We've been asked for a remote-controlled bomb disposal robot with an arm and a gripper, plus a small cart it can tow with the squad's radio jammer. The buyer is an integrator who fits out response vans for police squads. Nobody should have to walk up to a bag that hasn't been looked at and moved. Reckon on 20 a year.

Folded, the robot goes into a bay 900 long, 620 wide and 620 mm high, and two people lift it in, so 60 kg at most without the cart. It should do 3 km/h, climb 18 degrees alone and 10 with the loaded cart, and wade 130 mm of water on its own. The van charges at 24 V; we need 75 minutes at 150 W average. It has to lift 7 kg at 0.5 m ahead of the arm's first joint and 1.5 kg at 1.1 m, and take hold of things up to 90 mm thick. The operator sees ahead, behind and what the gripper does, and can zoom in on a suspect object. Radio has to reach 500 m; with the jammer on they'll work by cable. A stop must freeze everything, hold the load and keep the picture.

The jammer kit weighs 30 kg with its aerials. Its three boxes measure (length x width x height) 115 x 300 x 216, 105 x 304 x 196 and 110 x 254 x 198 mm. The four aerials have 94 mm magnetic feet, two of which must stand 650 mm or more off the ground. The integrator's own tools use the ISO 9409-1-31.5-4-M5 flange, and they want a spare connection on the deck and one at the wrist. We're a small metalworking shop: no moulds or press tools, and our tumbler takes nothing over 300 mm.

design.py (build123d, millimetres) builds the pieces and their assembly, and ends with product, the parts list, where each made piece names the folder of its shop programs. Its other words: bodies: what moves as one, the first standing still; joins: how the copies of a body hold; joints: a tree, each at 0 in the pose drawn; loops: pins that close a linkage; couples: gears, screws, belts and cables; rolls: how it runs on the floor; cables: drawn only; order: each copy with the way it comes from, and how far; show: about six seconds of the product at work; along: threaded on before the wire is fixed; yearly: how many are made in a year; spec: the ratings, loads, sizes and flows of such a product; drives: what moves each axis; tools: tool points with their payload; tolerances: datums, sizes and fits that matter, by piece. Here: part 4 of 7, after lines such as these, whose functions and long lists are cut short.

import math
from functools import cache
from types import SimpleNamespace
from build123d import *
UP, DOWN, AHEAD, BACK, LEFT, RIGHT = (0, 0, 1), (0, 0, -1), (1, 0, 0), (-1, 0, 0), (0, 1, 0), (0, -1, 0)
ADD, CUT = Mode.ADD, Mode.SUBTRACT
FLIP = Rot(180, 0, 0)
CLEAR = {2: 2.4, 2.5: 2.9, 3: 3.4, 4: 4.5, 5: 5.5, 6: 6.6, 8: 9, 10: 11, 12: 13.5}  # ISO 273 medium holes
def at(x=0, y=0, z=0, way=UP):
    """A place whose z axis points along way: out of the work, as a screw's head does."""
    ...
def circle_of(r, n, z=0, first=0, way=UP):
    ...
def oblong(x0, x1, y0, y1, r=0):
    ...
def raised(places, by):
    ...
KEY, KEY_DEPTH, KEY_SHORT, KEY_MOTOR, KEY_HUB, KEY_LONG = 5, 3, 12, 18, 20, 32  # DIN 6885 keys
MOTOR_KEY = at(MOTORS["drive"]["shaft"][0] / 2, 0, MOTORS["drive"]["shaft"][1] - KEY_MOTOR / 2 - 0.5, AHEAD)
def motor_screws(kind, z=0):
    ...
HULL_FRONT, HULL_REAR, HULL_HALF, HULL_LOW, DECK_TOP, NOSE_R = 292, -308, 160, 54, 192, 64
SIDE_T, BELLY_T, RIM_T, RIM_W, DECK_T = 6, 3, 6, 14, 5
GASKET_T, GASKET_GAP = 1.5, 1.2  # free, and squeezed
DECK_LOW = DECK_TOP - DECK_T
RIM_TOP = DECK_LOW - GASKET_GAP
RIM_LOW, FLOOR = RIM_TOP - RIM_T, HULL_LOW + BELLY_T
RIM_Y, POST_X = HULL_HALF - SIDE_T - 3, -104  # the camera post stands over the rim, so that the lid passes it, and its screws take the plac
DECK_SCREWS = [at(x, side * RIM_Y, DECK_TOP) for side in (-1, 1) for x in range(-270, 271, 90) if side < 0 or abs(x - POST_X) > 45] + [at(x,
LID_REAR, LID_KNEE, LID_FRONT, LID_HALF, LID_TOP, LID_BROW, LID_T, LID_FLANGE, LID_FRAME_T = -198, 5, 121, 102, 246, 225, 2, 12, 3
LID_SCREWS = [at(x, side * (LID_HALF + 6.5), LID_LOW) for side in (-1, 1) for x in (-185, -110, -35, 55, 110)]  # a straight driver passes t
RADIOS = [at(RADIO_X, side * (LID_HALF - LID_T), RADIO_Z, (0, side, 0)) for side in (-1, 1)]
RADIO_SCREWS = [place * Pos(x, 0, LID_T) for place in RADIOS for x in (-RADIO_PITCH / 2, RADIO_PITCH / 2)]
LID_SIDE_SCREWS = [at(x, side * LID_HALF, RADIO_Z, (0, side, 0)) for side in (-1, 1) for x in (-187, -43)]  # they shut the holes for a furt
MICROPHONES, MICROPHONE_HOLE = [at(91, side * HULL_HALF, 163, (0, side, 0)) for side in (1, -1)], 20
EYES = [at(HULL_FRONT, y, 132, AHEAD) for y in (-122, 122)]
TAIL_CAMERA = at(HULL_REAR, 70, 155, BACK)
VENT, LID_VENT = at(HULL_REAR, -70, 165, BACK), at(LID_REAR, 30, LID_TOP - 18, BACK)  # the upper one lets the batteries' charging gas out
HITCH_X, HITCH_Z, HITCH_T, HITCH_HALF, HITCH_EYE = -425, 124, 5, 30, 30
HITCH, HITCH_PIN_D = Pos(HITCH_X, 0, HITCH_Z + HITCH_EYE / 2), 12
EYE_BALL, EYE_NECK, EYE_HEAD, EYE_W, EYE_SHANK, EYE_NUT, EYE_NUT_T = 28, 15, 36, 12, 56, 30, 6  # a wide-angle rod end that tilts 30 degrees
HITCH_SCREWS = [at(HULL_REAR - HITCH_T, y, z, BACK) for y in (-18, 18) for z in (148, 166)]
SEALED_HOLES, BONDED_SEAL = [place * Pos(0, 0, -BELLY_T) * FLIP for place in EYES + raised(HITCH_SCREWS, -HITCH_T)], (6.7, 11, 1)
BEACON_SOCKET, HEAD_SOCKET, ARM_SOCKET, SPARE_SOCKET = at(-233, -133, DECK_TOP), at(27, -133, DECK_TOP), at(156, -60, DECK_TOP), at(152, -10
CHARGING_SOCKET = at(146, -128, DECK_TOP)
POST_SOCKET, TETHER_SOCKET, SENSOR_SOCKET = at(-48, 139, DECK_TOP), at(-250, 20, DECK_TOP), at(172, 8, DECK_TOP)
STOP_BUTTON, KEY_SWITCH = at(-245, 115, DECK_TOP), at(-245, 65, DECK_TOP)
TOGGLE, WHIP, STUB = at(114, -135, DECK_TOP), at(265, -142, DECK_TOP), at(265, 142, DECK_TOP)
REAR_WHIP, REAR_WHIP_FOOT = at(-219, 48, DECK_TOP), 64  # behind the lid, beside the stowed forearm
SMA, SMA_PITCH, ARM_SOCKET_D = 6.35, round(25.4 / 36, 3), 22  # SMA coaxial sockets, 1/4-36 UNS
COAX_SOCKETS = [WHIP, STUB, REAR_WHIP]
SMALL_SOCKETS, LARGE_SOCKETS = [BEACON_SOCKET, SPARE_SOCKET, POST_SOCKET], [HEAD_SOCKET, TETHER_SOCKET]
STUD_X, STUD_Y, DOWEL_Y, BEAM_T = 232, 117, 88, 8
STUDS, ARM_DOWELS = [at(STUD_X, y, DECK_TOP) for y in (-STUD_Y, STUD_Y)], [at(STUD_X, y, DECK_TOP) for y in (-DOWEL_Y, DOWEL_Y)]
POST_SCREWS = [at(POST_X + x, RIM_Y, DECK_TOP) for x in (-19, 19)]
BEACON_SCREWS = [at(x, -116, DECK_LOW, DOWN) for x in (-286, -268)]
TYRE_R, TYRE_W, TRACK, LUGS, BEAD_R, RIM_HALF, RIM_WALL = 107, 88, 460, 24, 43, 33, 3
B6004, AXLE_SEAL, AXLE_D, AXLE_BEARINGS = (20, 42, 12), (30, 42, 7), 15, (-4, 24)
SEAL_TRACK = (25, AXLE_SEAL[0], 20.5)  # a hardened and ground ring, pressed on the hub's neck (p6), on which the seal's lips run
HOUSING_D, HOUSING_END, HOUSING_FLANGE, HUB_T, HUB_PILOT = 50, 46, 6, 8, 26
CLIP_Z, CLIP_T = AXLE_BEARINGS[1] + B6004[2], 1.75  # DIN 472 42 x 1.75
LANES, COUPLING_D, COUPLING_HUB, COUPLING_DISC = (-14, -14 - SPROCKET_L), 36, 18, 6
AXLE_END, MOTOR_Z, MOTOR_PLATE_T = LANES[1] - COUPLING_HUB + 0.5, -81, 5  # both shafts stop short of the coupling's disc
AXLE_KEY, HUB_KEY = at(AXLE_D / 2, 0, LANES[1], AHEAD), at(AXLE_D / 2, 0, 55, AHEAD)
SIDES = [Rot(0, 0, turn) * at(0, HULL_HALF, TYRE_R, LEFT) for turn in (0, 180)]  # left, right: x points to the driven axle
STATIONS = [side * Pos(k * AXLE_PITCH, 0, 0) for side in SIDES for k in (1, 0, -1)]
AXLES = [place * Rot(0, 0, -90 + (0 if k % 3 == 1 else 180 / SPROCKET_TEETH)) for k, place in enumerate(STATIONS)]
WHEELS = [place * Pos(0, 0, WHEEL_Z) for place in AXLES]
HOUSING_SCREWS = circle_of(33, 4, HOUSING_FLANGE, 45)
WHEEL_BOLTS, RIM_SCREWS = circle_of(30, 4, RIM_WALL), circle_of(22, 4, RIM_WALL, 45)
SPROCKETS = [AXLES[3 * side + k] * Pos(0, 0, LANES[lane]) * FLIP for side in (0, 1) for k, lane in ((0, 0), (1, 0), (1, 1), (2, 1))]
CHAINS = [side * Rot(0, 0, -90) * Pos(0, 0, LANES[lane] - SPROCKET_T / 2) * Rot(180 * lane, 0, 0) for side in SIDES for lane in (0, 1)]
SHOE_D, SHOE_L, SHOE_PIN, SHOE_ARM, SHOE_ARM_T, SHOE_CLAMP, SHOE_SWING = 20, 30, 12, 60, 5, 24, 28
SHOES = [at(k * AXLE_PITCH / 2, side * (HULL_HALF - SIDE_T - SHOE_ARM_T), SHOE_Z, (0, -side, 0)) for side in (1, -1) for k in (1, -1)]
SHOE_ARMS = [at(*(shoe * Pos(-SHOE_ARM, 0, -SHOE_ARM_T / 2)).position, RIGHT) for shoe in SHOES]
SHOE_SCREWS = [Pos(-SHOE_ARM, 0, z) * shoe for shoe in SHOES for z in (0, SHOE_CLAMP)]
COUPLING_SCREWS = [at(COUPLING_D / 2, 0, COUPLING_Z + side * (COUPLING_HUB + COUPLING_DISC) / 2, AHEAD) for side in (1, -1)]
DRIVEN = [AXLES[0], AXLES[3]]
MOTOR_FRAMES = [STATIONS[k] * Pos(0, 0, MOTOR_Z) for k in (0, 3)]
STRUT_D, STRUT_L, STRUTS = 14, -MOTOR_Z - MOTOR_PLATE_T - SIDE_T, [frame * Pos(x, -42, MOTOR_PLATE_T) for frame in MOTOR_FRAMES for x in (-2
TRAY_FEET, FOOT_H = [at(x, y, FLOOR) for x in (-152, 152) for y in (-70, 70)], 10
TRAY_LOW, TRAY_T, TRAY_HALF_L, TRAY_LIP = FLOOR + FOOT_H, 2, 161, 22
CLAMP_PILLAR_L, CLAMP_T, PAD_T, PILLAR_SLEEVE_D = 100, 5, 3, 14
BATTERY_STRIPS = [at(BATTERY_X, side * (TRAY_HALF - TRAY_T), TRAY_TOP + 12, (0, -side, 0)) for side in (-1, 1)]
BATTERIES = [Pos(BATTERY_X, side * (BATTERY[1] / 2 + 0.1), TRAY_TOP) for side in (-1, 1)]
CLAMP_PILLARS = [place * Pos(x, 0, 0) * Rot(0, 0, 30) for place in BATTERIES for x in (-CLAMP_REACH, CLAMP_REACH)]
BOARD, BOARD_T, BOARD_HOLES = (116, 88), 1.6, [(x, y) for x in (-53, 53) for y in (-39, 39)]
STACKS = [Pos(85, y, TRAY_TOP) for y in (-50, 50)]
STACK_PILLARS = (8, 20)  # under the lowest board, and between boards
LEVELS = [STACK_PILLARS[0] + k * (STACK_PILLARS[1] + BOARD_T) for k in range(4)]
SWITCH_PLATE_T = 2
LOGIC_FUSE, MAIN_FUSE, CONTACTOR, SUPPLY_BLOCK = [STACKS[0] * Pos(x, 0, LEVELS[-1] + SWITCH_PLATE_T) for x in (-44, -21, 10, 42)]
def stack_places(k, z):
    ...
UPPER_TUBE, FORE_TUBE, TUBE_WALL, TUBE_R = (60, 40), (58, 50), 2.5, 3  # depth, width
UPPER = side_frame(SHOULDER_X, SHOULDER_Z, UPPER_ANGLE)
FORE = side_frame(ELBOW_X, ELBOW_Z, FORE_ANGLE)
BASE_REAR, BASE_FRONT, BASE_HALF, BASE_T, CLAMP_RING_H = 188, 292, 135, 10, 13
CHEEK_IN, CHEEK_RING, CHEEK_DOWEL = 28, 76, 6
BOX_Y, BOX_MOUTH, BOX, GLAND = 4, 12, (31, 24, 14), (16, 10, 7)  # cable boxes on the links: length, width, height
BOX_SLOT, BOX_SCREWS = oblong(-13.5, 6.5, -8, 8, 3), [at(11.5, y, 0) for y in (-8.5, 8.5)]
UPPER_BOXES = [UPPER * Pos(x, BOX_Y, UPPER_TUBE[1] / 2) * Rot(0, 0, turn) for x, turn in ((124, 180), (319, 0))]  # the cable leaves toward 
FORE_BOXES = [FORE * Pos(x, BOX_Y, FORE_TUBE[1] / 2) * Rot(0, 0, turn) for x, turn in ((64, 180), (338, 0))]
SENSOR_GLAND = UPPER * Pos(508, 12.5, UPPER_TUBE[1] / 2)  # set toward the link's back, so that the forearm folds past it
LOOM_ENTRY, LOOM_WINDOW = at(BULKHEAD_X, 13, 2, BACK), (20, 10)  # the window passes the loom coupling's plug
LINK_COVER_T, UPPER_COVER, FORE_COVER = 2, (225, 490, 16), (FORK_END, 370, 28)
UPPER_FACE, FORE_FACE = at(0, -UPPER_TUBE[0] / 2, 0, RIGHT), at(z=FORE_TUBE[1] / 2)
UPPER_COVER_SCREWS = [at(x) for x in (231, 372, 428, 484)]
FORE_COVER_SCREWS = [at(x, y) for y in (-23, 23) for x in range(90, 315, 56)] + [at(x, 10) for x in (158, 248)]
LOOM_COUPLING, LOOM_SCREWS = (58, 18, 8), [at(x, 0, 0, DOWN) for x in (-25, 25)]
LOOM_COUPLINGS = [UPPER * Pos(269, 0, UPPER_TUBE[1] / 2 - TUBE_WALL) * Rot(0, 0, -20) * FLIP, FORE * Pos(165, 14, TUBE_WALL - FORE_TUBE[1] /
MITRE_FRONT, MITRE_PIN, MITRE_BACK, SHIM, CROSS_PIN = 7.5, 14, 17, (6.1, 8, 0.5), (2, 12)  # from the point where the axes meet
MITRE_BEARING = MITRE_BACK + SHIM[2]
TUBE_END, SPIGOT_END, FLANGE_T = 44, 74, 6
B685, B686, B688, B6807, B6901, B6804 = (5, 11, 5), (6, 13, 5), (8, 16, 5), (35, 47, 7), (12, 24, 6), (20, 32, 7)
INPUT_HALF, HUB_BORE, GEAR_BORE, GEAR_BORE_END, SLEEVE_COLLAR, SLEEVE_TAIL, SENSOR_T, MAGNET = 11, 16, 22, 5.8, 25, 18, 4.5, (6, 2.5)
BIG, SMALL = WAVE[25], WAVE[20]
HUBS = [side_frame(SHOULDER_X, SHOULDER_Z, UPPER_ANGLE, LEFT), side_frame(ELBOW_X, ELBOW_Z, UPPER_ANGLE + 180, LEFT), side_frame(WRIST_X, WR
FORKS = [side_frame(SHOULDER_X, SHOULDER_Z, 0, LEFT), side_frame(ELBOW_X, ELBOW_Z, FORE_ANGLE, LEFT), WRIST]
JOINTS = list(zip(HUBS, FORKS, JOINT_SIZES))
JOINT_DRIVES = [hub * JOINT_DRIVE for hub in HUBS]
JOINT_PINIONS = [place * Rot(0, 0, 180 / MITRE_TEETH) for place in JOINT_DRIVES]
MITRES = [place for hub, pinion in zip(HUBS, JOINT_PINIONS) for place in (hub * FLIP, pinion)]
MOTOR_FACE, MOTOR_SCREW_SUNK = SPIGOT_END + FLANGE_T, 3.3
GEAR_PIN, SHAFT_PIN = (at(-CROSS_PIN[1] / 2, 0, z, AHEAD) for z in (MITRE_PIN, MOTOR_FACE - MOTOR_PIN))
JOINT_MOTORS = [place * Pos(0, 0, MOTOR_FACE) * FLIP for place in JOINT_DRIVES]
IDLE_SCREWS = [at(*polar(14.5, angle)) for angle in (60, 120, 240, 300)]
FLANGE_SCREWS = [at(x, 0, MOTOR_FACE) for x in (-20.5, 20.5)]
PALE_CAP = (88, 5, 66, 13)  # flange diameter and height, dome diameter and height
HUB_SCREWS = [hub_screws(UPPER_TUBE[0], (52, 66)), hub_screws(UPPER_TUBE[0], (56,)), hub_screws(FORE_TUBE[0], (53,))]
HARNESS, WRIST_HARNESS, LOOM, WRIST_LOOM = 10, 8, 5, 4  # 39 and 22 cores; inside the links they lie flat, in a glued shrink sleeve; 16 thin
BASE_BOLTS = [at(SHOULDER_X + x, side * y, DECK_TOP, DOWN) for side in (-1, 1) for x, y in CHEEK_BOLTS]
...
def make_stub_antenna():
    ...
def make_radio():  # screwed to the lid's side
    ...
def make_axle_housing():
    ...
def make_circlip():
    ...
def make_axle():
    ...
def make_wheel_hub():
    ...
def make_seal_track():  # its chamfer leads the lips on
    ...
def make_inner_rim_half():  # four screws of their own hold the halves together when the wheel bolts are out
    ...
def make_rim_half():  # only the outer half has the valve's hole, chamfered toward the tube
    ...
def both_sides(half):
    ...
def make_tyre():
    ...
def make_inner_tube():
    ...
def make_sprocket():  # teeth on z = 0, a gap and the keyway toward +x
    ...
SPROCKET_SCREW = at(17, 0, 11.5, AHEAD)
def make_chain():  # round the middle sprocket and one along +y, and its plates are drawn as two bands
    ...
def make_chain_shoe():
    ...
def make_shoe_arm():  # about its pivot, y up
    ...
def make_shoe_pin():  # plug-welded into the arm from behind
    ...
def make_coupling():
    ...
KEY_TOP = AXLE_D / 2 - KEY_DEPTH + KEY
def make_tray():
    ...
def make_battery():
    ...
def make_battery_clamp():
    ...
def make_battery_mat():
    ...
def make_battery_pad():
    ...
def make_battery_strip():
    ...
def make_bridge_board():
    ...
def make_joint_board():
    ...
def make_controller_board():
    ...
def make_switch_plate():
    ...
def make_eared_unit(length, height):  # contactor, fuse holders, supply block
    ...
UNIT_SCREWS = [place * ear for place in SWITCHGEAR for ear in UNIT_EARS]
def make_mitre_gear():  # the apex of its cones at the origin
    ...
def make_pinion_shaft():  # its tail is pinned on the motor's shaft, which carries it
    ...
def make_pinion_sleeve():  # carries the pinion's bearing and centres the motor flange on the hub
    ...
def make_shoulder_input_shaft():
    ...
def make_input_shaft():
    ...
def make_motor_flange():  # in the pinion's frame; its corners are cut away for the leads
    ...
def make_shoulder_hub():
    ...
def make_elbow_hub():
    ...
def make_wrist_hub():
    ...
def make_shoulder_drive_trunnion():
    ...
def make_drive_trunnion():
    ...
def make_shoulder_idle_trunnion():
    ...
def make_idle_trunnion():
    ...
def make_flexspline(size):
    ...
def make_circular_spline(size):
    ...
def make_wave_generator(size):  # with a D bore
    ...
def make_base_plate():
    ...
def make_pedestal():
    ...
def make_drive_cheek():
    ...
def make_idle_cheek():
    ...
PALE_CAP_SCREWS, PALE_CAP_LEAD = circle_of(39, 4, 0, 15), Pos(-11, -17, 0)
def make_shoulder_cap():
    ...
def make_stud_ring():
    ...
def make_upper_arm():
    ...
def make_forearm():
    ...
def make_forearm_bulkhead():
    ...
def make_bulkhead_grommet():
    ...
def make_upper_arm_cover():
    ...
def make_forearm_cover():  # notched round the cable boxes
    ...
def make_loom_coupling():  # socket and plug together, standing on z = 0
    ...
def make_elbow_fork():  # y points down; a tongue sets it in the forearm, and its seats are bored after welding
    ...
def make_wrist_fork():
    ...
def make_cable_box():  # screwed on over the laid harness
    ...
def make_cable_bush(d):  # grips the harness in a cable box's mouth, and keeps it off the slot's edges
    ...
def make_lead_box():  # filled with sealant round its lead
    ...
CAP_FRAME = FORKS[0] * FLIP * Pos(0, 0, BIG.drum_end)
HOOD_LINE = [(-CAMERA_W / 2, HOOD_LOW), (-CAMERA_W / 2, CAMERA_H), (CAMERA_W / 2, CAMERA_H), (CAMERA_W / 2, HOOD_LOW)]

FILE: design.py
@cache
def make_hood():
    with BuildPart() as hood:
        prism(sheet_section(HOOD_LINE, HOOD_T, CAMERA_R), -CAMERA_HALF - 5, HOOD_FRONT, plane=Plane.YZ)
        prism([(CAMERA_HALF + BEZEL_T + 2, HOOD_LOW), (HOOD_FRONT, HOOD_LOW), (HOOD_FRONT, CAMERA_H - CAMERA_R - 1)], -CAMERA_W, CAMERA_W, CUT, Plane.XZ)
        drill(raised(HOOD_SCREWS, HOOD_T), CLEAR[3], HOOD_T)
        drill([LAMP], CLEAR[4], HOOD_T)
    return hood.part


@cache
def make_lamp():  # stands on z = 0
    with BuildPart() as lamp:
        prism([(-52, 0), (-2, 0), (-2, 34), (-16, 34, 6), (-38, 27, 10)], -17, 17, plane=Plane.XZ)
        block(-4, 8, -10, 10, 0, 10)
        for place in (at(-52, 0, 19, BACK), LAMP_OUTLET):  # the bulb holder's cap, and the lead's gland
            shaft((9, -14, 0), place=place, c=1)
        shaft((33, -2, 13), (35, 13, 19), place=at(z=17.8, way=AHEAD), c=0.6)
        drill([at(19, 0, 17.8, AHEAD)], 29, 1.5)
        drill([at(way=DOWN)], 4, 8)
    return lamp.part


@cache
def make_gland(m, lead):  # closed on its lead
    with BuildPart() as gland:
        add(make_panel_unit(m, 9, m + 3, m + 4))
        boss(lead, -9, m + 4, mode=CUT)
    return gland.part


@cache
def make_lamp_terminal():
    with BuildPart() as terminal:
        block(-6, 6, -8, 8, 0, 8, 1)
    return terminal.part

# ---- Second camera and beacon ----
@cache
def make_camera_post():  # x = 0 on its middle
    with BuildPart() as post:
        prism([(-26, DECK_TOP), (26, DECK_TOP), (26, DECK_TOP + 8), (13, DECK_TOP + 8), (13, 305), (10, 315), (10, POST_TOP - 22), (POST_BALL_X + 7, POST_TOP - 6), (POST_BALL_X + 7, POST_TOP, 2),
               (0, POST_TOP), (-10, POST_TOP - 15), (-10, 315), (-13, 305), (-13, DECK_TOP + 8), (-26, DECK_TOP + 8)], -6, 6, plane=Plane.XZ)
        drill([Pos(-POST_X, -RIM_Y, 8) * screw for screw in POST_SCREWS], CLEAR[5], 8)
        tap([at(POST_BALL_X, 0, POST_TOP)], 5, 6)
    return post.part


@cache
def make_cable_tie():  # round the post and the camera's lead
    with BuildPart() as tie:
        prism(both_sides([(-14.5, 2, 1), (-10.5, 7, 1), (11, 7, 1)]), 0, 3.6)
        prism(both_sides([(-13.5, 1.6), (-10, 6), (10, 6)]), 0, 3.6, CUT)
        block(-3, 3, 7, 11, -1, 4.6)
    return tie.part


BALL_HEAD_H = BULLET.position.Z - POST_TOP - 23


@cache
def make_ball_head():
    with BuildPart() as head:
        turned((0, -6), (2.5, -6), (2.5, 0), (6, 0), (7.5, 6, 4), (7.5, 11, 3), (3, 14), (3, BALL_HEAD_H - 4), (9, BALL_HEAD_H - 4), (9, BALL_HEAD_H), (2.5, BALL_HEAD_H), (2.5, BALL_HEAD_H + 5), (0, BALL_HEAD_H + 5))
    return head.part


@cache
def make_camera_band():
    with BuildPart() as band:
        boss(35, -6, 6, ALONG)
        block(-6, 30, -7, 7, -23, -19)
        block(-6, 6, -7, 7, -23, 0)
        boss(33, -7, 31, ALONG, CUT)
        drill([at(z=-23, way=DOWN)], 5, 5.5)
    return band.part


@cache
def make_bullet_camera():
    with BuildPart() as camera:
        shaft((33, -32, 22), (35, 22, 30), place=ALONG, c=0.8)
        drill([at(30, 0, 0, AHEAD)], 24, 3)
        boss(9, 0, 27, Pos(13, 0, 0))
    return camera.part


@cache
def make_beacon_mount():
    with BuildPart() as mount:
        block(-294, -260, -122, -110, DECK_TOP, 229, 1.5)
        tap(raised(BEACON_SCREWS, -DECK_T), 5, 11)
        drill(raised(STALK_SCREWS, -12), 4, 12)
    return mount.part


@cache
def make_beacon_stalk():
    with BuildPart() as stalk:
        block(-288, -264, -134, -122, 203, BEACON.position.Z, 1.5)
        drill(STALK_SCREWS, CLEAR[4], 12)
        tap([BEACON * bolt for bolt in CUP_BOLTS], 4, 6)
    return stalk.part


@cache
def make_beacon_cup():
    with BuildPart() as cup:
        shaft((BEACON_D, 0, CUP_H), c=1)
        boss(BEACON_D - 5, 4, CUP_H, mode=CUT)
        drill(raised(CUP_BOLTS, 4) + BEACON_BOLTS, CLEAR[4], 4)
        drill([BEACON_GROMMET], 6, 4)
    return cup.part


@cache
def make_beacon_body():
    with BuildPart() as body:
        turned((0, 14), (BEACON_D / 2 - 2.7, 14), (BEACON_D / 2 - 2.7, CUP_H), (BEACON_D / 2 - 1, CUP_H), (36, 66), (0, 66))
        for place in BEACON_BOLTS:
            boss(11, -14, -4, place)  # feet
        drill(raised(BEACON_BOLTS, -4), 4, 10)
        block(25, 40, -5, 5, 14, 27, mode=CUT)
    return body.part


@cache
def make_beacon_lens():
    with BuildPart() as lens:
        turned((34, 66), (35.8, 66), (33, 88, 3), (20, 90), (0, 90), (0, 88), (20, 88), (31.3, 85.5))
    return lens.part


# ---- Cart frame ----
def pipe(*corners, d=PIPE, wall=PIPE_WALL):
    """A tube bent through (x, y, z) corners; a fourth number is that bend's radius."""
    points = [Vector(c[:3]) for c in corners]
    edges, start = [], points[0]
    for before, corner, after, (*_, r) in zip(points, points[1:], points[2:], corners[1:]):
        a, b = (corner - before).normalized(), (after - corner).normalized()
        if (corner - a * r - start).length > 0.01:
            edges.append(Edge.make_line(start, corner - a * r))
        edges.append(Edge.make_tangent_arc(corner - a * r, a, corner + b * r))
        start = corner + b * r
    edges.append(Edge.make_line(start, points[-1]))
    with BuildSketch(Plane(points[0], z_dir=points[1] - points[0]), mode=Mode.PRIVATE) as ring:
        Circle(d / 2)
        Circle(d / 2 - wall, mode=CUT)
    sweep(ring.sketch, Wire(edges))


BASE_PATH = [(FRONT_X + BAR / 2, -BASE_Y, BASE_Z), (REAR_X - 55, -BASE_Y, BASE_Z, 40), (REAR_X - 55, BASE_Y, BASE_Z, 40), (FRONT_X + BAR / 2, BASE_Y, BASE_Z)]


def rail_path(side):
    y, dip = side * RAIL_Y, (DIP_FRONT - DIP_REAR) / 2
    return [(RAIL_REAR, side * RAIL_GAP, RAIL_Z), (RAIL_REAR, y, RAIL_Z, PIPE_BEND), (DIP_REAR, y, RAIL_Z, PIPE_BEND), (DIP_REAR, y, BASE_Z, dip), (DIP_FRONT, y, BASE_Z, dip), (DIP_FRONT, y, RAIL_Z, PIPE_BEND),
            (RAIL_FRONT, y, RAIL_Z, PIPE_BEND), (RAIL_FRONT, side * RAIL_END_Y, RAIL_Z, PIPE_BEND), (RAIL_FRONT, side * RAIL_END_Y, CASTOR_TOP)]


@cache
def make_base_tube():
    with BuildPart() as tube:
        pipe(*BASE_PATH)
    return tube.part


@cache
def make_right_rail():
    with BuildPart() as rail:
        pipe(*rail_path(-1))
    return rail.part


@cache
def make_left_rail():
    with BuildPart() as rail:
        pipe(*rail_path(1))
    return rail.part


def square_bar(x0, x1):
    half = BAR / 2
    prism(oblong(-half, half, -half, half, BAR_WALL + 0.5), x0, x1, plane=Plane.YZ)
    prism(oblong(BAR_WALL - half, half - BAR_WALL, BAR_WALL - half, half - BAR_WALL, 0.5), x0, x1, CUT, Plane.YZ)


@cache
def make_tube_plug(d, wall):  # a ribbed insert in a tube that ends at z = 0
    with BuildPart() as plug:
        shaft((d - 2 * wall + RIB_GRIP, -5, 0), (d, 0, 1.5), c=0.5)
        boss(d - 2 * wall - 3, -5, 0, mode=CUT)
    return plug.part


@cache
def make_square_plug():
    half, inside = BAR / 2, BAR / 2 - BAR_WALL + RIB_GRIP / 2
    with BuildPart() as plug:
        block(-half, half, -half, half, 0, 1.5, BAR_WALL + 0.5)
        block(-inside, inside, -inside, inside, -7, 0, 1.5)
        block(1.5 - inside, inside - 1.5, 1.5 - inside, inside - 1.5, -7, 0, mode=CUT)
    return plug.part


@cache
def make_cross_tube():
    with BuildPart() as tube:
        square_bar(-BAR_HALF, BAR_HALF)
    return tube.part


POST_L = RAIL_Z - CART_WHEEL_R - BAR / 2


@cache
def make_cart_post():  # coped to the rail
    with BuildPart() as post:
        add(make_ring(PIPE - 2 * PIPE_WALL, PIPE, POST_L - 7))
        boss(PIPE, -PIPE, PIPE, at(z=POST_L, way=AHEAD), CUT)
    return post.part


CASTOR_BRACKET_LINE = [(FRONT_X + BAR / 2 - CASTOR_X, CART_WHEEL_R - BAR / 2 - CASTOR_TOP), (FRONT_X + BAR / 2 - CASTOR_X, CASTOR_BRACKET_T), (52, CASTOR_BRACKET_T)][::-1]


@cache
def make_castor_bracket():  # about the castor's pivot
    with BuildPart() as bracket:
        prism(sheet_section(CASTOR_BRACKET_LINE, CASTOR_BRACKET_T, CASTOR_BRACKET_T + 1), -50, 50, plane=Plane.XZ)
        drill(raised(CASTOR_BOLTS, CASTOR_BRACKET_T), CLEAR[8], CASTOR_BRACKET_T)
    return bracket.part


@cache
def make_gusset():
    with BuildPart() as gusset:
        prism([(0, -8), (8, 0), (72, 0), (72, -4), (4, -70), (0, -70)], -2, 2, plane=Plane.XZ)
    return gusset.part


@cache
def make_cart_floor():
    with BuildPart() as floor:
        block(REAR_X - 10, FRONT_X - 5, -BASE_Y - 3, BASE_Y + 3, CART_FLOOR - CART_FLOOR_T, CART_FLOOR, 5)
        drill(raised(LOAD_SCREWS, CART_FLOOR_T), CLEAR[6], CART_FLOOR_T)
    return floor.part


@cache
def make_stub_axle():  # in the wheel's frame; M10 at its end, where the washer seats on the journal's shoulder
    root, half = BAR_HALF - CART_TRACK / 2, CART_HUB / 2
    with BuildPart() as axle:
        shaft((BAR - 2 * BAR_WALL - 0.2, root - 35, root), (BAR - 1, root, -half - 0.2), (15, -half - 0.2, half + 0.3), (10, half + 0.3, half + 1.3), (7.8, half + 1.3, half + 4.3), (10, half + 4.3, half + 17), c=0.4)
    return axle.part


@cache
def make_tow_lug():  # in the pivot's frame; it stands on the front cross tube
    x, y = FRONT_X - TOW_PIVOT.position.X, CART_WHEEL_R + BAR / 2 - TOW_PIVOT.position.Z
    with BuildPart() as lug:
        prism([(x - 8, y), (x + BAR / 2, y), (x + BAR / 2, y - 20), (0, y - 20, 4), (14, -8, 10), (14, 14, 13), (-10, 14, 8)], 0, 4)
        drill([at(z=4)], 8.3, 4)
    return lug.part


@cache
def make_drawbar():
    with BuildPart() as bar:
        square_bar(-13, DRAWBAR_L)
        drill([at(z=BAR / 2)], CLEAR[8], BAR)
    return bar.part


@cache
def make_drawbar_end():  # tapped M12 for the tow eye
    with BuildPart() as end:
        shaft((BAR, 0, DRAWBAR_COLLAR), (BAR - 2 * BAR_WALL - 0.4, DRAWBAR_COLLAR, 22), c=0.5)
        boss(12, 0, 22, mode=CUT)
    return end.part


@cache
def make_tow_eye():  # its shank along z
    with BuildPart() as eye:
        Sphere(EYE_HEAD / 2, rotation=(90, 0, 0))
        Box(EYE_HEAD, EYE_W, EYE_HEAD, mode=Mode.INTERSECT)
        shaft((10, 0, EYE_HEAD / 2 + 4), (12, EYE_HEAD / 2 + 4, EYE_SHANK), c=0.6)
        Sphere(EYE_BALL / 2 + 0.05, rotation=(90, 0, 0), mode=CUT)
    return eye.part


@cache
def make_tow_ball():
    with BuildPart() as ball:
        Sphere(EYE_BALL / 2)
        boss(EYE_NECK, -HITCH_EYE / 2, HITCH_EYE / 2)
        boss(HITCH_PIN_D, -HITCH_EYE / 2, HITCH_EYE / 2, mode=CUT)
    return ball.part


@cache
def make_lead_lug():  # y up; the jammer's switching lead is parked on it; M8 x 1
    with BuildPart() as lug:
        prism([(-9, 0), (9, 0), (9, LEAD_LUG_H + 10, 4), (-9, LEAD_LUG_H + 10, 4)], -LEAD_LUG_T, 0)
        drill([at(0, LEAD_LUG_H)], 8, LEAD_LUG_T)
    return lug.part


# ---- Cart wheels ----
@cache
def make_cart_tyre():
    half = CART_TYRE_W / 2
    with BuildPart() as tyre:
        turned(*both_sides([(CART_RIM_R - 3, half - 6), (CART_RIM_R + 1, half - 6), (CART_RIM_R + 2, half - 2), (66, half), (75, half - 4), (CART_WHEEL_R - 1, 13), (CART_WHEEL_R, 5)]))
        with BuildSketch(Plane.XY.offset(-half), Plane.XY.offset(8)):
            with PolarLocations(CART_WHEEL_R, 30, 6):
                Rectangle(13, 5)
        extrude(amount=half - 8, mode=CUT)
    return tyre.part


@cache
def make_cart_rim():  # with its bush
    half = CART_TYRE_W / 2 - 6
    with BuildPart() as rim:
        turned(*both_sides([(7.55, CART_HUB / 2), (13, CART_HUB / 2), (15, 8), (20, 2), (CART_RIM_R - 9, 2), (CART_RIM_R - 5, half + 2), (CART_RIM_R + 1, half + 2), (CART_RIM_R + 1, half), (CART_RIM_R - 3, half)]))
        for place in circle_of(33, 3, 0, 100):
            hexagon(11, -7, 7, place)
        turned((38, -half - 2), (CART_RIM_R - 2, -half - 2), (CART_RIM_R - 2, -half), (38, -half))  # the notched ring on its inner face
        for place in PolarLocations(38, 16):
            keyway(place * Pos(0, 0, -half), 7, 18, 2)
    return rim.part


@cache
def make_castor_plate():  # hangs under z = 0
    with BuildPart() as plate:
        block(-50, 50, -42, 42, -4, 0, 8)
        boss(62, -13, -4)
        boss(14, -19, -4)
        drill(CASTOR_BOLTS, CLEAR[8], 4)
    return plate.part


@cache
def make_castor_fork():
    axle, inside = CART_WHEEL_R - CASTOR_TOP, CART_HUB / 2 + 0.3
    with BuildPart() as fork:
        prism([(-26, -13.1), (32, -13.1), (32, -22), (-CASTOR_TRAIL + 17, axle - 23, 16), (-CASTOR_TRAIL - 31, axle - 12, 16), (-26, -26)], -inside - 3, inside + 3, plane=Plane.XZ)
        block(-100, 100, -inside, inside, axle - 50, -19, mode=CUT)
        boss(14.1, -20, 0, mode=CUT)
        boss(12, -50, 50, at(-CASTOR_TRAIL, 0, axle, RIGHT), CUT)
    return fork.part


# ---- The cart's load, its carrying frame and its mast ----
def load_box(size, r):
    x0, x1, half, height = size
    block(x0, x1, -half, half, CART_FLOOR, CART_FLOOR + height, r)
    drill([screw for screw in LOAD_SCREWS if x0 < screw.position.X < x1], 6, 12)


JAMMER_PANEL = (-756, -696, CART_FLOOR + 8, CART_FLOOR + 180)


@cache
def make_jammer():
    with BuildPart() as jammer:
        load_box(JAMMER, 5)
        for side in (-1, 1):
            prism(oblong(*JAMMER_PANEL, 3), side * (JAMMER[2] - 4), side * (JAMMER[2] + 1), CUT, Plane.XZ)
        drill(raised(SHELF_SCREWS, -SHELF_T), 6, 12)
        boss(POWER_SOCKET[0], 0, POWER_SOCKET[1], JAMMER_INLET)
    return jammer.part


@cache
def make_jammer_panel():  # with its latch
    x0, x1, z0, z1 = JAMMER_PANEL
    with BuildPart() as panel:
        prism(oblong(x0, x1, z0, z1, 3), -2, 2, plane=Plane.XZ)
        prism(oblong(x0 + 2, x1 - 2, z0 + 96, z0 + 108, 2), -2, 6, plane=Plane.XZ)
        prism(oblong(x0 + 13, x1 - 13, z1 - 21, z1 - 8, 2), -2, 3, plane=Plane.XZ)  # the type plate
    return panel.part


@cache
def make_amplifier():
    with BuildPart() as amplifier:
        load_box(AMPLIFIER, 3)
        drill(raised([p for p in CARRY_SCREWS if p.position.X < AMPLIFIER[1]], -CARRY_T), 5, 10)
        for y in (-110, -55, 0, 55, 110):
            boss(16, CART_FLOOR + AMPLIFIER[3], CART_FLOOR + AMPLIFIER[3] + 22, Pos(-575, y, 0))
        boss(POWER_SOCKET[0], 0, POWER_SOCKET[1], AMPLIFIER_INLET)
    return amplifier.part


@cache
def make_jammer_battery():
    x0, x1, half, height = JAMMER_BATTERY
    top = CART_FLOOR + height
    with BuildPart() as battery:
        load_box(JAMMER_BATTERY, 6)
        block(x0 - 2, x1 + 2, -half - 2, half + 2, top - 22, top, 7)
        for y in range(-90, 91, 60):  # the catches of its lid
            prism(oblong(y - 17, y + 17, top - 26, top - 19, 2), x1 - 3, x1 + 4, plane=Plane.YZ)
        for side in (-1, 1):  # the round hollows of its case
            boss(150, 0, 3, at(x1 - 3, side * (half + 8), top - 108, AHEAD), CUT)
        for place in BATTERY_OUTLETS:  # angled plugs
            boss(POWER_SOCKET[0], 0, 23, place)
    return battery.part


@cache
def make_carry_frame():  # x ahead, y up
    with BuildPart() as frame:
        prism(oblong(CARRY_REAR, CARRY_FRONT, CART_FLOOR, CARRY_TOP, 3), 0, CARRY_T)
        prism(oblong(-608, -449, 312, CARRY_TOP - 12, 4), 0, CARRY_T, CUT)
        prism(oblong(-608, -571, 160, 289, 4), 0, CARRY_T, CUT)
        drill([at(x, z, CARRY_T) for x, z in CARRY_HOLES], CLEAR[5], CARRY_T)
    return frame.part


@cache
def make_handle_grip():  # a slit rubber sleeve on the frame's top bar
    with BuildPart() as grip:
        prism(oblong(-16, 4, -6, 9, 6), -606, -451, plane=Plane.YZ)
        prism(oblong(-12, 0, 0, CARRY_T), -606, -451, CUT, Plane.YZ)
        prism(oblong(-17, 0, 1, 2), -606, -451, CUT, Plane.YZ)
    return grip.part


@cache
def make_crossbar():
    x = MAST_X - MAST_D / 2 - 4
    with BuildPart() as bar:
        block(x - 15, x, -AMPLIFIER[2], AMPLIFIER[2], CROSSBAR_Z - 15, CROSSBAR_Z + 15)
        tap(raised([p for p in CARRY_SCREWS if p.position.X > AMPLIFIER[1]], -CARRY_T), 5, 9)
        drill(raised(THUMB_SCREWS, -4), 6, 15)
    return bar.part


@cache
def make_mast_foot():  # x across the cart, y up
    with BuildPart() as foot:
        block(-52, 56, -15, 15, 0, 4, 4)
        drill([at(screw.position.Y, 0, 4) for screw in THUMB_SCREWS], CLEAR[6], 4)
    return foot.part


@cache
def make_thumb_screw(m, length):  # DIN 464
    with BuildPart() as screw:
        shaft((m, -length, 0), (2 * m, 0, 1.5 * m), (4 * m, 1.5 * m, 2.5 * m), c=0.1 * m)
    return screw.part


@cache
def make_mast():
    with BuildPart() as mast:
        add(make_ring(MAST_D - 4, MAST_D, MAST_TOP - MAST_FOOT))
    return mast.part


@cache
def make_mast_tip():
    with BuildPart() as tip:
        shaft((MAST_D - 4.1, -25, 0), (19, 0, 42), c=0.8)
    return tip.part


SLEEVE_L, SLEEVE_SCREW = 30, at(-15, 0, -15, BACK)


@cache
def make_plate_sleeve():  # hangs under z = 0
    with BuildPart() as sleeve:
        shaft((30, -SLEEVE_L, 0), c=0.5)
        boss(MAST_D + 0.2, -SLEEVE_L, 0, mode=CUT)
        drill([SLEEVE_SCREW], 5, 5)
    return sleeve.part


@cache
def make_antenna_plate():
    with BuildPart() as plate:
        block(-52, 52, -130, 130, 0, SHELF_T, 40)
        drill([at(z=SHELF_T)], MAST_D + 0.5, SHELF_T)
    return plate.part


COLLAR_SCREW = at(MAST_X + 16, 0, COLLAR_Z, AHEAD)


@cache
def make_stay_collar():
    with BuildPart() as collar:
        boss(32, COLLAR_Z - 8, COLLAR_Z + 8, Pos(MAST_X, 0, 0))
        for plane in STAY_PLANES:
            prism(oblong(-STAY_REACH[0] - 8, 0, -3, 3), COLLAR_Z - 8, COLLAR_Z + 8, plane=Plane(plane))
        fillet([e for e in collar.edges().filter_by(Axis.Z) if 15.9 < (e.center() - Vector(MAST_X, 0, COLLAR_Z)).length < 16.1 and e.center().X < MAST_X], 2.5)
        boss(MAST_D + 0.2, 0, MAST_TOP, Pos(MAST_X, 0, 0), CUT)
        drill(STAY_BOLTS[::2], 5, 6)
        drill([COLLAR_SCREW], 5, 6)
    return collar.part


@cache
def make_stay():  # from its upper bolt along x
    with BuildPart() as stay:
        boss(STAY_D, -9, STAY_L + 9, ALONG)
        boss(STAY_D - 3, -9, STAY_L + 9, ALONG, CUT)
        drill([at(x, 0, STAY_D / 2) for x in (0, STAY_L)], CLEAR[5], STAY_D)
    return stay.part


@cache
def make_stay_foot():  # about its bolt, y up
    with BuildPart() as foot:
        prism([(-14, SHELF_Z + SHELF_T - STAY_LOW), (14, SHELF_Z + SHELF_T - STAY_LOW), (8, 8, 6), (-8, 8, 6)], -3, 3)
        drill([at(z=3)], 5, 6)
    return foot.part


@cache
def make_shelf():
    with BuildPart() as shelf:
        prism([(-800, -235, 40), (-700, -235, 40), (-660, -160, 8), (-655, 270, 40), (-755, 270, 40), (-790, 130, 40)], SHELF_Z, SHELF_Z + SHELF_T)
        drill(SHELF_SCREWS, CLEAR[6], SHELF_T)
    return shelf.part


@cache
def make_mast_clip():
    with BuildPart() as clip:
        boss(MAST_D + 4, -6, 6)
        block(0, 38, -4, 4, -6, 6, 3)
        boss(MAST_D, -6, 6, mode=CUT)
        block(-20, 0, -6, 6, -6, 6, mode=CUT)
        drill([at(28, 4, 0, LEFT)], 7, 8)
    return clip.part


@cache
def make_antenna_base():
    with BuildPart() as base:
        turned((0, 0), (46, 0), (47, 1), (47, 33, 2), (9, ANTENNA_BASE_H - 3), (9, ANTENNA_BASE_H), (0, ANTENNA_BASE_H))
        boss(14, -4, 12, ANTENNA_LEAD)
        drill([at(z=ANTENNA_BASE_H)], 6, 10)
    return base.part


@cache
def make_whip_antenna(length, lean, coil=0):  # its rod leans back on a joint in the ferrule
    swell = [(2.6, coil - 26), (8.5, coil - 18), (8.5, coil + 18), (2.6, coil + 26)] if coil else [(3, length - 55), (4, length - 54), (4, length - 12)]
    with BuildPart() as whip:
        shaft((6, -8, 0), (17, 0, 17), c=0.6)
        turned((0, 10), (4.5, 10), (4.5, 105), (3, 110), *swell, *([(2.4, length - 18)] if coil else []), (5, length - 10), (5, length, 2), (0, length), place=Rot(0, -lean, 0))
    return whip.part


WHIPS = [(515, 0, 282), (418, 3.5, 256), (588, -7.5), (762, 0.5)]


if __name__ == "__main__":
    assembly = Compound(children=[
        *[Pos(0, y, 0) * SIDES[0] * make_hull_side() for y in (0, SIDE_T - 2 * HULL_HALF)],  # Hull side
        Location() * make_belly(),  # Belly-1
        Pos(0, 0, RIM_LOW) * make_hull_rim(),  # Hull rim-1
        *[place * make_motor_plate() for place in MOTOR_FRAMES],  # Motor plate
        *[place * make_motor_strut() for place in STRUTS],  # Motor strut
        *[place * make_tray_foot() for place in TRAY_FEET],  # Tray foot
        Pos(0, 0, RIM_TOP + (GASKET_GAP - GASKET_T) / 2) * make_deck_gasket(),  # Deck gasket-1
        Location() * make_deck(),  # Deck-1
        Pos(STUD_X, 0, DECK_LOW - BEAM_T) * make_deck_beam(),  # Deck beam-1
        *[place * make_sunk_screw(5, 12) for place in DECK_SCREWS],  # Deck screw
        *[place * Pos(0, 0, -DECK_T - BEAM_T) * FLIP * make_bolt(8, 50) for place in STUDS],  # Arm stud
        Pos(0, 0, DECK_TOP + (GASKET_GAP - GASKET_T) / 2) * make_lid_gasket(),  # Lid gasket-1
        Pos(0, 0, DECK_TOP + GASKET_GAP) * make_lid_frame(),  # Lid frame-1
        Location() * make_lid_top(),  # Lid top-1
        *[at(0, y, 0, RIGHT) * make_lid_side() for y in (LID_T - LID_HALF, LID_HALF)],  # Lid side
        *[place * make_button_screw(4, 10) for place in LID_SCREWS],  # Lid screw
        RADIOS[0] * make_radio(),  # Command radio-1
        RADIOS[1] * make_radio(),  # Video transmitter-1
        *[place * make_button_screw(3, 8) for place in RADIO_SCREWS + LID_SIDE_SCREWS],  # Panel screw
        *[place * make_microphone_cover() for place in MICROPHONES],  # Microphone cover
        *[place * Pos(0, 0, -SIDE_T - 2) * make_pin(17, SIDE_T + 2) for place in MICROPHONES],  # Microphone
        *[place * make_eye_bolt() for place in EYES],  # Towing eye
        *[place * make_ring(*BONDED_SEAL) for place in SEALED_HOLES],  # Bonded seal
        *[place * Pos(0, 0, BONDED_SEAL[2]) * make_lock_nut(6) for place in SEALED_HOLES],  # Hull nut
        TAIL_CAMERA * make_panel_unit(19, 24, 24, 6),  # Tail camera-1
        TAIL_CAMERA * Pos(0, 0, -BELLY_T) * FLIP * make_panel_nut(19),  # Tail camera nut-1
        *[place * make_panel_unit(12, 9, 17, 6) for place in (VENT, LID_VENT)],  # Breather
        *[place * Pos(0, 0, -wall) * FLIP * make_panel_nut(12) for place, wall in ((VENT, BELLY_T), (LID_VENT, LID_T))],  # Panel nut
        Location() * make_hitch_bracket(),  # Hitch bracket-1
        *[place * make_bolt(6, 20) for place in HITCH_SCREWS],  # Hitch bolt
        Pos(HITCH_X, 0, HITCH_Z) * make_hitch_pin(),  # Hitch pin-1
        at(HITCH_X, 0, HITCH_Z - HITCH_T, DOWN) * make_lock_nut(8),  # Tow nut-1
        *[place * make_socket(12) for place in SMALL_SOCKETS],  # Small socket
        *[place * make_socket(16) for place in LARGE_SOCKETS],  # Large socket
        ARM_SOCKET * make_socket(ARM_SOCKET_D),  # Arm socket-1
        SPARE_SOCKET * make_socket_cap(12),  # Socket cap-1
        TETHER_SOCKET * make_socket_cap(16),  # Tether cap-1
        *[place * make_plug(12) for place in (BEACON_SOCKET, POST_SOCKET)],  # Small plug
        HEAD_SOCKET * make_plug(16),  # Head plug-1
        ARM_SOCKET * make_plug(ARM_SOCKET_D),  # Arm plug-1
        CHARGING_SOCKET * make_socket(12),  # Charging socket-1
        CHARGING_SOCKET * make_socket_cap(12),  # Charging cap-1
        SENSOR_SOCKET * make_socket(8),  # Signal socket-1
        SENSOR_SOCKET * make_plug(8),  # Signal plug-1
        STOP_BUTTON * make_stop_button(),  # Stop button-1
        STOP_BUTTON * Pos(0, 0, -DECK_T) * FLIP * make_panel_nut(16),  # Stop button nut-1
        KEY_SWITCH * make_key_switch(),  # Key switch-1
        KEY_SWITCH * Pos(0, 0, -DECK_T) * FLIP * make_panel_nut(22),  # Key switch nut-1
        TOGGLE * make_toggle_switch(),  # Link switch-1
        *[place * make_coax_socket() for place in COAX_SOCKETS],  # Antenna socket
        REAR_WHIP * make_rear_whip(),  # Telemetry antenna-1
        WHIP * make_whip(),  # Command antenna-1
        STUB * make_stub_antenna(),  # Video antenna-1
        *[place * make_axle_housing() for place in STATIONS],  # Axle housing
        *[place * screw * make_cap_screw(5, 12) for place in STATIONS for screw in HOUSING_SCREWS],  # Housing screw
        *[place * Pos(0, 0, -3) * make_o_ring(HOUSING_D - 2.5, 1.5) for place in STATIONS],  # Housing O-ring
        *[place * Pos(0, 0, z) * make_inner_ring(*B6004) for place in AXLES for z in AXLE_BEARINGS],  # Axle bearing inner
        *[place * Pos(0, 0, z) * make_outer_ring(*B6004) for place in STATIONS for z in AXLE_BEARINGS],  # Axle bearing outer
        *[place * Pos(0, 0, CLIP_Z + 0.05) * make_circlip() for place in STATIONS],  # Axle circlip
        *[place * Pos(0, 0, HOUSING_END - AXLE_SEAL[2]) * make_ring(*AXLE_SEAL) for place in STATIONS],  # Axle seal
        *[place * make_axle() for place in AXLES],  # Axle
        *[place * AXLE_KEY * Pos(0, 0, -KEY_DEPTH) * make_key(KEY, KEY_LONG) for place in AXLES],  # Sprocket key
        *[place * HUB_KEY * Pos(0, 0, -KEY_DEPTH) * make_key(KEY, KEY_HUB) for place in AXLES],  # Hub key
        *[place * make_wheel_hub() for place in AXLES],  # Wheel hub
        *[place * Pos(0, 0, -RIM_WALL - HUB_T - SEAL_TRACK[2]) * make_seal_track() for place in WHEELS],  # Wear ring
        *[place * Pos(0, 0, RIM_WALL) * make_ring(6.7, 22, 2) for place in WHEELS],  # Hub washer
        *[place * Pos(0, 0, RIM_WALL + 2) * make_cap_screw(6, 16) for place in WHEELS],  # Hub screw
        *[place * make_rim_half() for place in WHEELS],  # Rim half
        *[place * FLIP * make_inner_rim_half() for place in WHEELS],  # Inner rim half
        *[place * screw * make_button_screw(5, 14) for place in WHEELS for screw in RIM_SCREWS],  # Rim screw
        *[place * screw * FLIP * make_lock_nut(5) for place in WHEELS for screw in raised(RIM_SCREWS, -2 * RIM_WALL)],  # Rim nut
        *[place * bolt * make_bolt(6, 16) for place in WHEELS for bolt in WHEEL_BOLTS],  # Wheel bolt
        *[at(*place.position, RIGHT) * make_tyre() for place in WHEELS],  # Tyre
        *[place * make_inner_tube() for place in WHEELS],  # Inner tube

        *[place * make_sprocket() for place in SPROCKETS],  # Sprocket
        *[place * SPROCKET_SCREW * Pos(0, 0, KEY_TOP + 6 - 17) * make_set_screw(5, 6) for place in SPROCKETS],  # Sprocket screw
        *[place * make_chain() for place in CHAINS],  # Chain
        *[place * make_shoe_arm() for place in SHOE_ARMS],  # Shoe arm
        *[place * make_shoe_pin() for place in SHOES],  # Shoe pin
        *[place * make_chain_shoe() for place in SHOES],  # Chain shoe
        *[place * Pos(0, 0, SHOE_L + 0.25) * make_snap_ring(SHOE_PIN) for place in SHOES],  # Shoe ring
        *[place * make_ring(6.4, 12, 1.6) for place in SHOE_SCREWS],  # Shoe washer
        *[place * make_cap_screw(6, 14) for place in raised(SHOE_SCREWS, 1.6)],  # Shoe screw
        *[place * make_coupling() for place in DRIVEN],  # Coupling
        *[place * screw * Pos(0, 0, KEY_TOP + 6 - COUPLING_D / 2) * make_set_screw(5, 6) for place in DRIVEN for screw in COUPLING_SCREWS],  # Coupling screw
        *[place * make_motor("drive") for place in MOTOR_FRAMES],  # Drive motor
        *[place * Pos(0, 0, MOTOR_Z) * make_motor_shaft("drive") for place in DRIVEN],  # Drive motor shaft
        *[place * Pos(0, 0, MOTOR_Z) * MOTOR_KEY * Pos(0, 0, -KEY_DEPTH) * make_key(KEY, KEY_MOTOR) for place in DRIVEN],  # Motor key
        *[place * screw * make_sunk_screw(5, 16) for place in MOTOR_FRAMES for screw in motor_screws("drive", MOTOR_PLATE_T)],  # Drive motor screw
        Pos(0, 0, TRAY_LOW) * make_tray(),  # Tray-1
        *[place * Pos(0, 0, FOOT_H + TRAY_T) * make_cap_screw(5, 10) for place in TRAY_FEET],  # Tray screw
        *[place * make_battery_mat() for place in BATTERIES],  # Battery mat
        *[place * make_battery_strip() for place in BATTERY_STRIPS],  # Battery strip
        *[place * Pos(0, 0, PAD_T) * make_battery() for place in BATTERIES],  # Battery
        *[place * make_pillar(4, CLAMP_PILLAR_L) for place in CLAMP_PILLARS],  # Clamp pillar
        *[place * make_ring(8.1, PILLAR_SLEEVE_D, CLAMP_PILLAR_L - 0.2) for place in CLAMP_PILLARS],  # Pillar sleeve
        *[place * Pos(0, 0, -TRAY_T) * FLIP * make_nut(4) for place in CLAMP_PILLARS],  # Tray nut
        *[place * Pos(0, 0, CLAMP_PILLAR_L - PAD_T) * make_battery_pad() for place in BATTERIES],  # Battery pad
        *[place * Pos(0, 0, CLAMP_PILLAR_L) * make_battery_clamp() for place in BATTERIES],  # Battery clamp
        *[place * Pos(0, 0, CLAMP_PILLAR_L + CLAMP_T) * make_ring(4.3, 9, 0.8) for place in CLAMP_PILLARS],  # Clamp washer
        *[place * Pos(0, 0, CLAMP_PILLAR_L + CLAMP_T + 0.8) * make_cap_screw(4, 12) for place in CLAMP_PILLARS],  # Clamp screw
        *[place * make_pillar(3, STACK_PILLARS[0]) for k in (0, 1) for place in stack_places(k, 0)],  # Short pillar
        *[place * FLIP * make_nut(3) for k in (0, 1) for place in stack_places(k, -TRAY_T)],  # Pillar nut
        *[place * FLIP * make_nut(3) for place in raised(LID_SIDE_SCREWS, -LID_T)],  # Pillar nut
        *[place * make_pillar(3, STACK_PILLARS[1]) for z in LEVELS[:-1] for k in (0, 1) for place in stack_places(k, z + BOARD_T)],  # Board pillar
        *[stack * Pos(0, 0, z) * make_bridge_board() for z in LEVELS[:2] for stack in STACKS],  # Bridge board
        *[stack * Pos(0, 0, LEVELS[2]) * make_joint_board() for stack in STACKS],  # Joint board
        STACKS[1] * Pos(0, 0, LEVELS[3]) * make_controller_board(),  # Controller board-1
        STACKS[0] * Pos(0, 0, LEVELS[3]) * make_switch_plate(),  # Switch plate-1
        *[place * make_button_screw(3, 8) for place in stack_places(0, LEVELS[3] + SWITCH_PLATE_T) + stack_places(1, LEVELS[3] + BOARD_T)],  # Panel screw
        CONTACTOR * make_eared_unit(32, 30),  # Contactor-1
        MAIN_FUSE * make_eared_unit(18, 22),  # Main fuse-1
        LOGIC_FUSE * make_eared_unit(18, 22),  # Logic fuse-1
        SUPPLY_BLOCK * make_eared_unit(20, 14),  # Supply block-1
        *[place * make_cap_screw(4, 10) for place in UNIT_SCREWS],  # Switchgear screw
        *[place * Pos(0, 0, -3 - SWITCH_PLATE_T) * FLIP * make_nut(4) for place in UNIT_SCREWS],  # Tray nut
        Location() * make_base_plate(),  # Base plate-1
        *[place * Pos(0, 0, -4) * make_pin(6, 12) for place in ARM_DOWELS],  # Base dowel
        *[place * Pos(0, 0, BASE_T) * make_stud_ring() for place in STUDS],  # Stud ring
        *[place * Pos(0, 0, BASE_T + CLAMP_RING_H) * make_wing_nut(8) for place in STUDS],  # Wing nut
        Location() * make_pedestal(),  # Pedestal-1
        *[place * make_pin(CHEEK_DOWEL, 16) for place in raised(PEDESTAL_DOWELS, -8)],  # Cheek dowel
        *[place * make_cap_screw(6, 40) for place in raised(BASE_BOLTS, -6.5)],  # Cheek bolt
        FORKS[0] * make_drive_cheek(),  # Drive cheek-1
        FORKS[0] * make_idle_cheek(),  # Idle cheek-1
        CAP_FRAME * make_shoulder_cap(),  # Shoulder cap-1
        *[CAP_FRAME * place * make_cap_screw(3, 10) for place in raised(PALE_CAP_SCREWS, PALE_CAP[1] - 1.5)],  # Shoulder cap screw
        CAP_FRAME * PALE_CAP_LEAD * Pos(0, 0, PALE_CAP[3] - 7) * make_ring(3.6, 5, 7),  # Cap sleeve-1
        CAP_FRAME * PALE_CAP_LEAD * Pos(0, 0, PALE_CAP[3]) * Rot(0, 0, 215) * make_lead_box(),  # Lead box-1
        SENSOR_GLAND * make_lead_box(),  # Lead box-2
        HUBS[0] * make_shoulder_hub(),  # Shoulder hub-1
        HUBS[1] * make_elbow_hub(),  # Elbow hub-1
        HUBS[2] * make_wrist_hub(),  # Wrist hub-1
        UPPER * make_upper_arm(),  # Upper arm-1
        FORE * make_forearm(),  # Forearm-1
        FORE * make_forearm_bulkhead(),  # Forearm bulkhead-1
        FORE * LOOM_ENTRY * make_bulkhead_grommet(),  # Bulkhead grommet-1
        FORKS[1] * make_elbow_fork(),  # Elbow fork-1
        FORKS[2] * make_wrist_fork(),  # Wrist fork-1
        *[place * make_cable_box() for place in UPPER_BOXES + FORE_BOXES],  # Cable box
        *[box * place * make_sunk_screw(2.5, 16) for box in UPPER_BOXES + FORE_BOXES for place in raised(BOX_SCREWS, BOX[2])],  # Cable box screw
        *[place * make_cable_bush(HARNESS) for place in UPPER_BOXES + FORE_BOXES[:1]],  # Cable bush
        FORE_BOXES[1] * make_cable_bush(WRIST_HARNESS),  # Wrist cable bush-1
        *[place * make_loom_coupling() for place in LOOM_COUPLINGS],  # Loom coupling
        *[place * screw * make_sunk_screw(2.5, 6) for place in LOOM_COUPLINGS for screw in raised(LOOM_SCREWS, TUBE_WALL)],  # Loom screw
        UPPER * UPPER_FACE * make_upper_arm_cover(),  # Upper arm cover-1
        FORE * FORE_FACE * make_forearm_cover(),  # Forearm cover-1
        *[face * place * make_sunk_screw(2.5, 5) for face, places in ((UPPER * UPPER_FACE, UPPER_COVER_SCREWS), (FORE * FORE_FACE, FORE_COVER_SCREWS)) for place in raised(places, LINK_COVER_T)],  # Link cover screw
        *[hub * place * make_button_screw(5, 10) for hub, places in zip(HUBS, HUB_SCREWS) for place in places],  # Link screw
        *[place * make_pinion_shaft() for place in JOINT_PINIONS],  # Pinion shaft
        *[place * make_pinion_sleeve() for place in JOINT_PINIONS],  # Pinion sleeve
        *[place * Pos(0, 0, MITRE_BEARING) * make_inner_ring(*B686) for place in JOINT_DRIVES],  # Pinion bearing inner
        *[place * Pos(0, 0, MITRE_BEARING) * make_outer_ring(*B686) for place in JOINT_DRIVES],  # Pinion bearing outer
        *[place * make_motor_flange() for place in JOINT_DRIVES],  # Motor flange
        *[place * screw * make_cap_screw(4, 12) for place in JOINT_DRIVES for screw in FLANGE_SCREWS],  # Flange screw
        JOINT_MOTORS[0] * make_motor("joint"),  # Shoulder joint motor-1
        JOINT_PINIONS[0] * Pos(0, 0, MOTOR_FACE) * FLIP * make_motor_shaft("joint"),  # Shoulder joint motor shaft-1
        *[place * make_motor("joint") for place in JOINT_MOTORS[1:]],  # Joint motor
        *[place * Pos(0, 0, MOTOR_FACE) * FLIP * make_motor_shaft("joint") for place in JOINT_PINIONS[1:]],  # Joint motor shaft
        *[place * screw * FLIP * make_cap_screw(3, 8) for place in JOINT_DRIVES for screw in motor_screws("joint", SPIGOT_END + MOTOR_SCREW_SUNK)],  # Joint motor screw
        *[place * make_mitre_gear() for place in MITRES],  # Mitre gear
        *[place * Pos(0, 0, MITRE_BACK) * make_ring(*SHIM) for place in MITRES],  # Gear shim
        *[hub * Pos(0, 0, -MITRE_FRONT) * make_ring(*SHIM[:2], MITRE_FRONT + INPUT_HALF) for hub in HUBS],  # Input spacer
        *[place * pin * make_pin(*CROSS_PIN) for places, pin in ((MITRES, GEAR_PIN), (JOINT_PINIONS, SHAFT_PIN)) for place in places],  # Wheel pin
        HUBS[0] * make_shoulder_input_shaft(),  # Shoulder input shaft-1
        *[hub * make_input_shaft() for hub in HUBS[1:]],  # Input shaft
        *[hub * Pos(0, 0, z) * make_inner_ring(*B686) for hub in HUBS for z in (INPUT_HALF, -MITRE_BEARING - B686[2])],  # Input bearing inner
        *[hub * Pos(0, 0, z) * make_outer_ring(*B686) for hub in HUBS for z in (INPUT_HALF, -MITRE_BEARING - B686[2])],  # Input bearing outer
        HUBS[0] * make_shoulder_drive_trunnion(),  # Shoulder drive trunnion-1
        *[hub * make_drive_trunnion() for hub in HUBS[1:]],  # Drive trunnion
        HUBS[0] * FLIP * make_shoulder_idle_trunnion(),  # Shoulder idle trunnion-1
        *[hub * FLIP * make_idle_trunnion() for hub in HUBS[1:]],  # Idle trunnion
        *[hub * FLIP * place * make_cap_screw(3, 16) for hub, _, s in JOINTS for place in raised(IDLE_SCREWS, s.top)],  # Trunnion screw
        HUBS[0] * Pos(0, 0, BIG.half + 2) * make_inner_ring(*BIG.bearing),  # Shoulder bearing inner-1
        FORKS[0] * Pos(0, 0, BIG.half + 2) * make_outer_ring(*BIG.bearing),  # Shoulder bearing outer-1
        *[hub * Pos(0, 0, SMALL.half + 2) * make_inner_ring(*SMALL.bearing) for hub in HUBS[1:]],  # Drive bearing inner
        *[fork * Pos(0, 0, SMALL.half + 2) * make_outer_ring(*SMALL.bearing) for fork in FORKS[1:]],  # Drive bearing outer
        *[hub * FLIP * Pos(0, 0, s.half + 2) * make_inner_ring(*B6807) for hub, _, s in JOINTS],  # Idle bearing inner
        *[fork * FLIP * Pos(0, 0, s.half + 2) * make_outer_ring(*B6807) for _, fork, s in JOINTS],  # Idle bearing outer
        HUBS[0] * make_flexspline(25),  # Shoulder flexspline-1
        *[hub * make_flexspline(20) for hub in HUBS[1:]],  # Flexspline
        FORKS[0] * make_circular_spline(25),  # Shoulder circular spline-1
        *[fork * make_circular_spline(20) for fork in FORKS[1:]],  # Circular spline
        HUBS[0] * make_wave_generator(25),  # Shoulder wave generator-1
        *[hub * make_wave_generator(20) for hub in HUBS[1:]],  # Wave generator
        *[hub * Pos(0, 0, s.drum_end) * make_ring(3.2, 9, 0.8) for hub, _, s in JOINTS],  # Generator washer
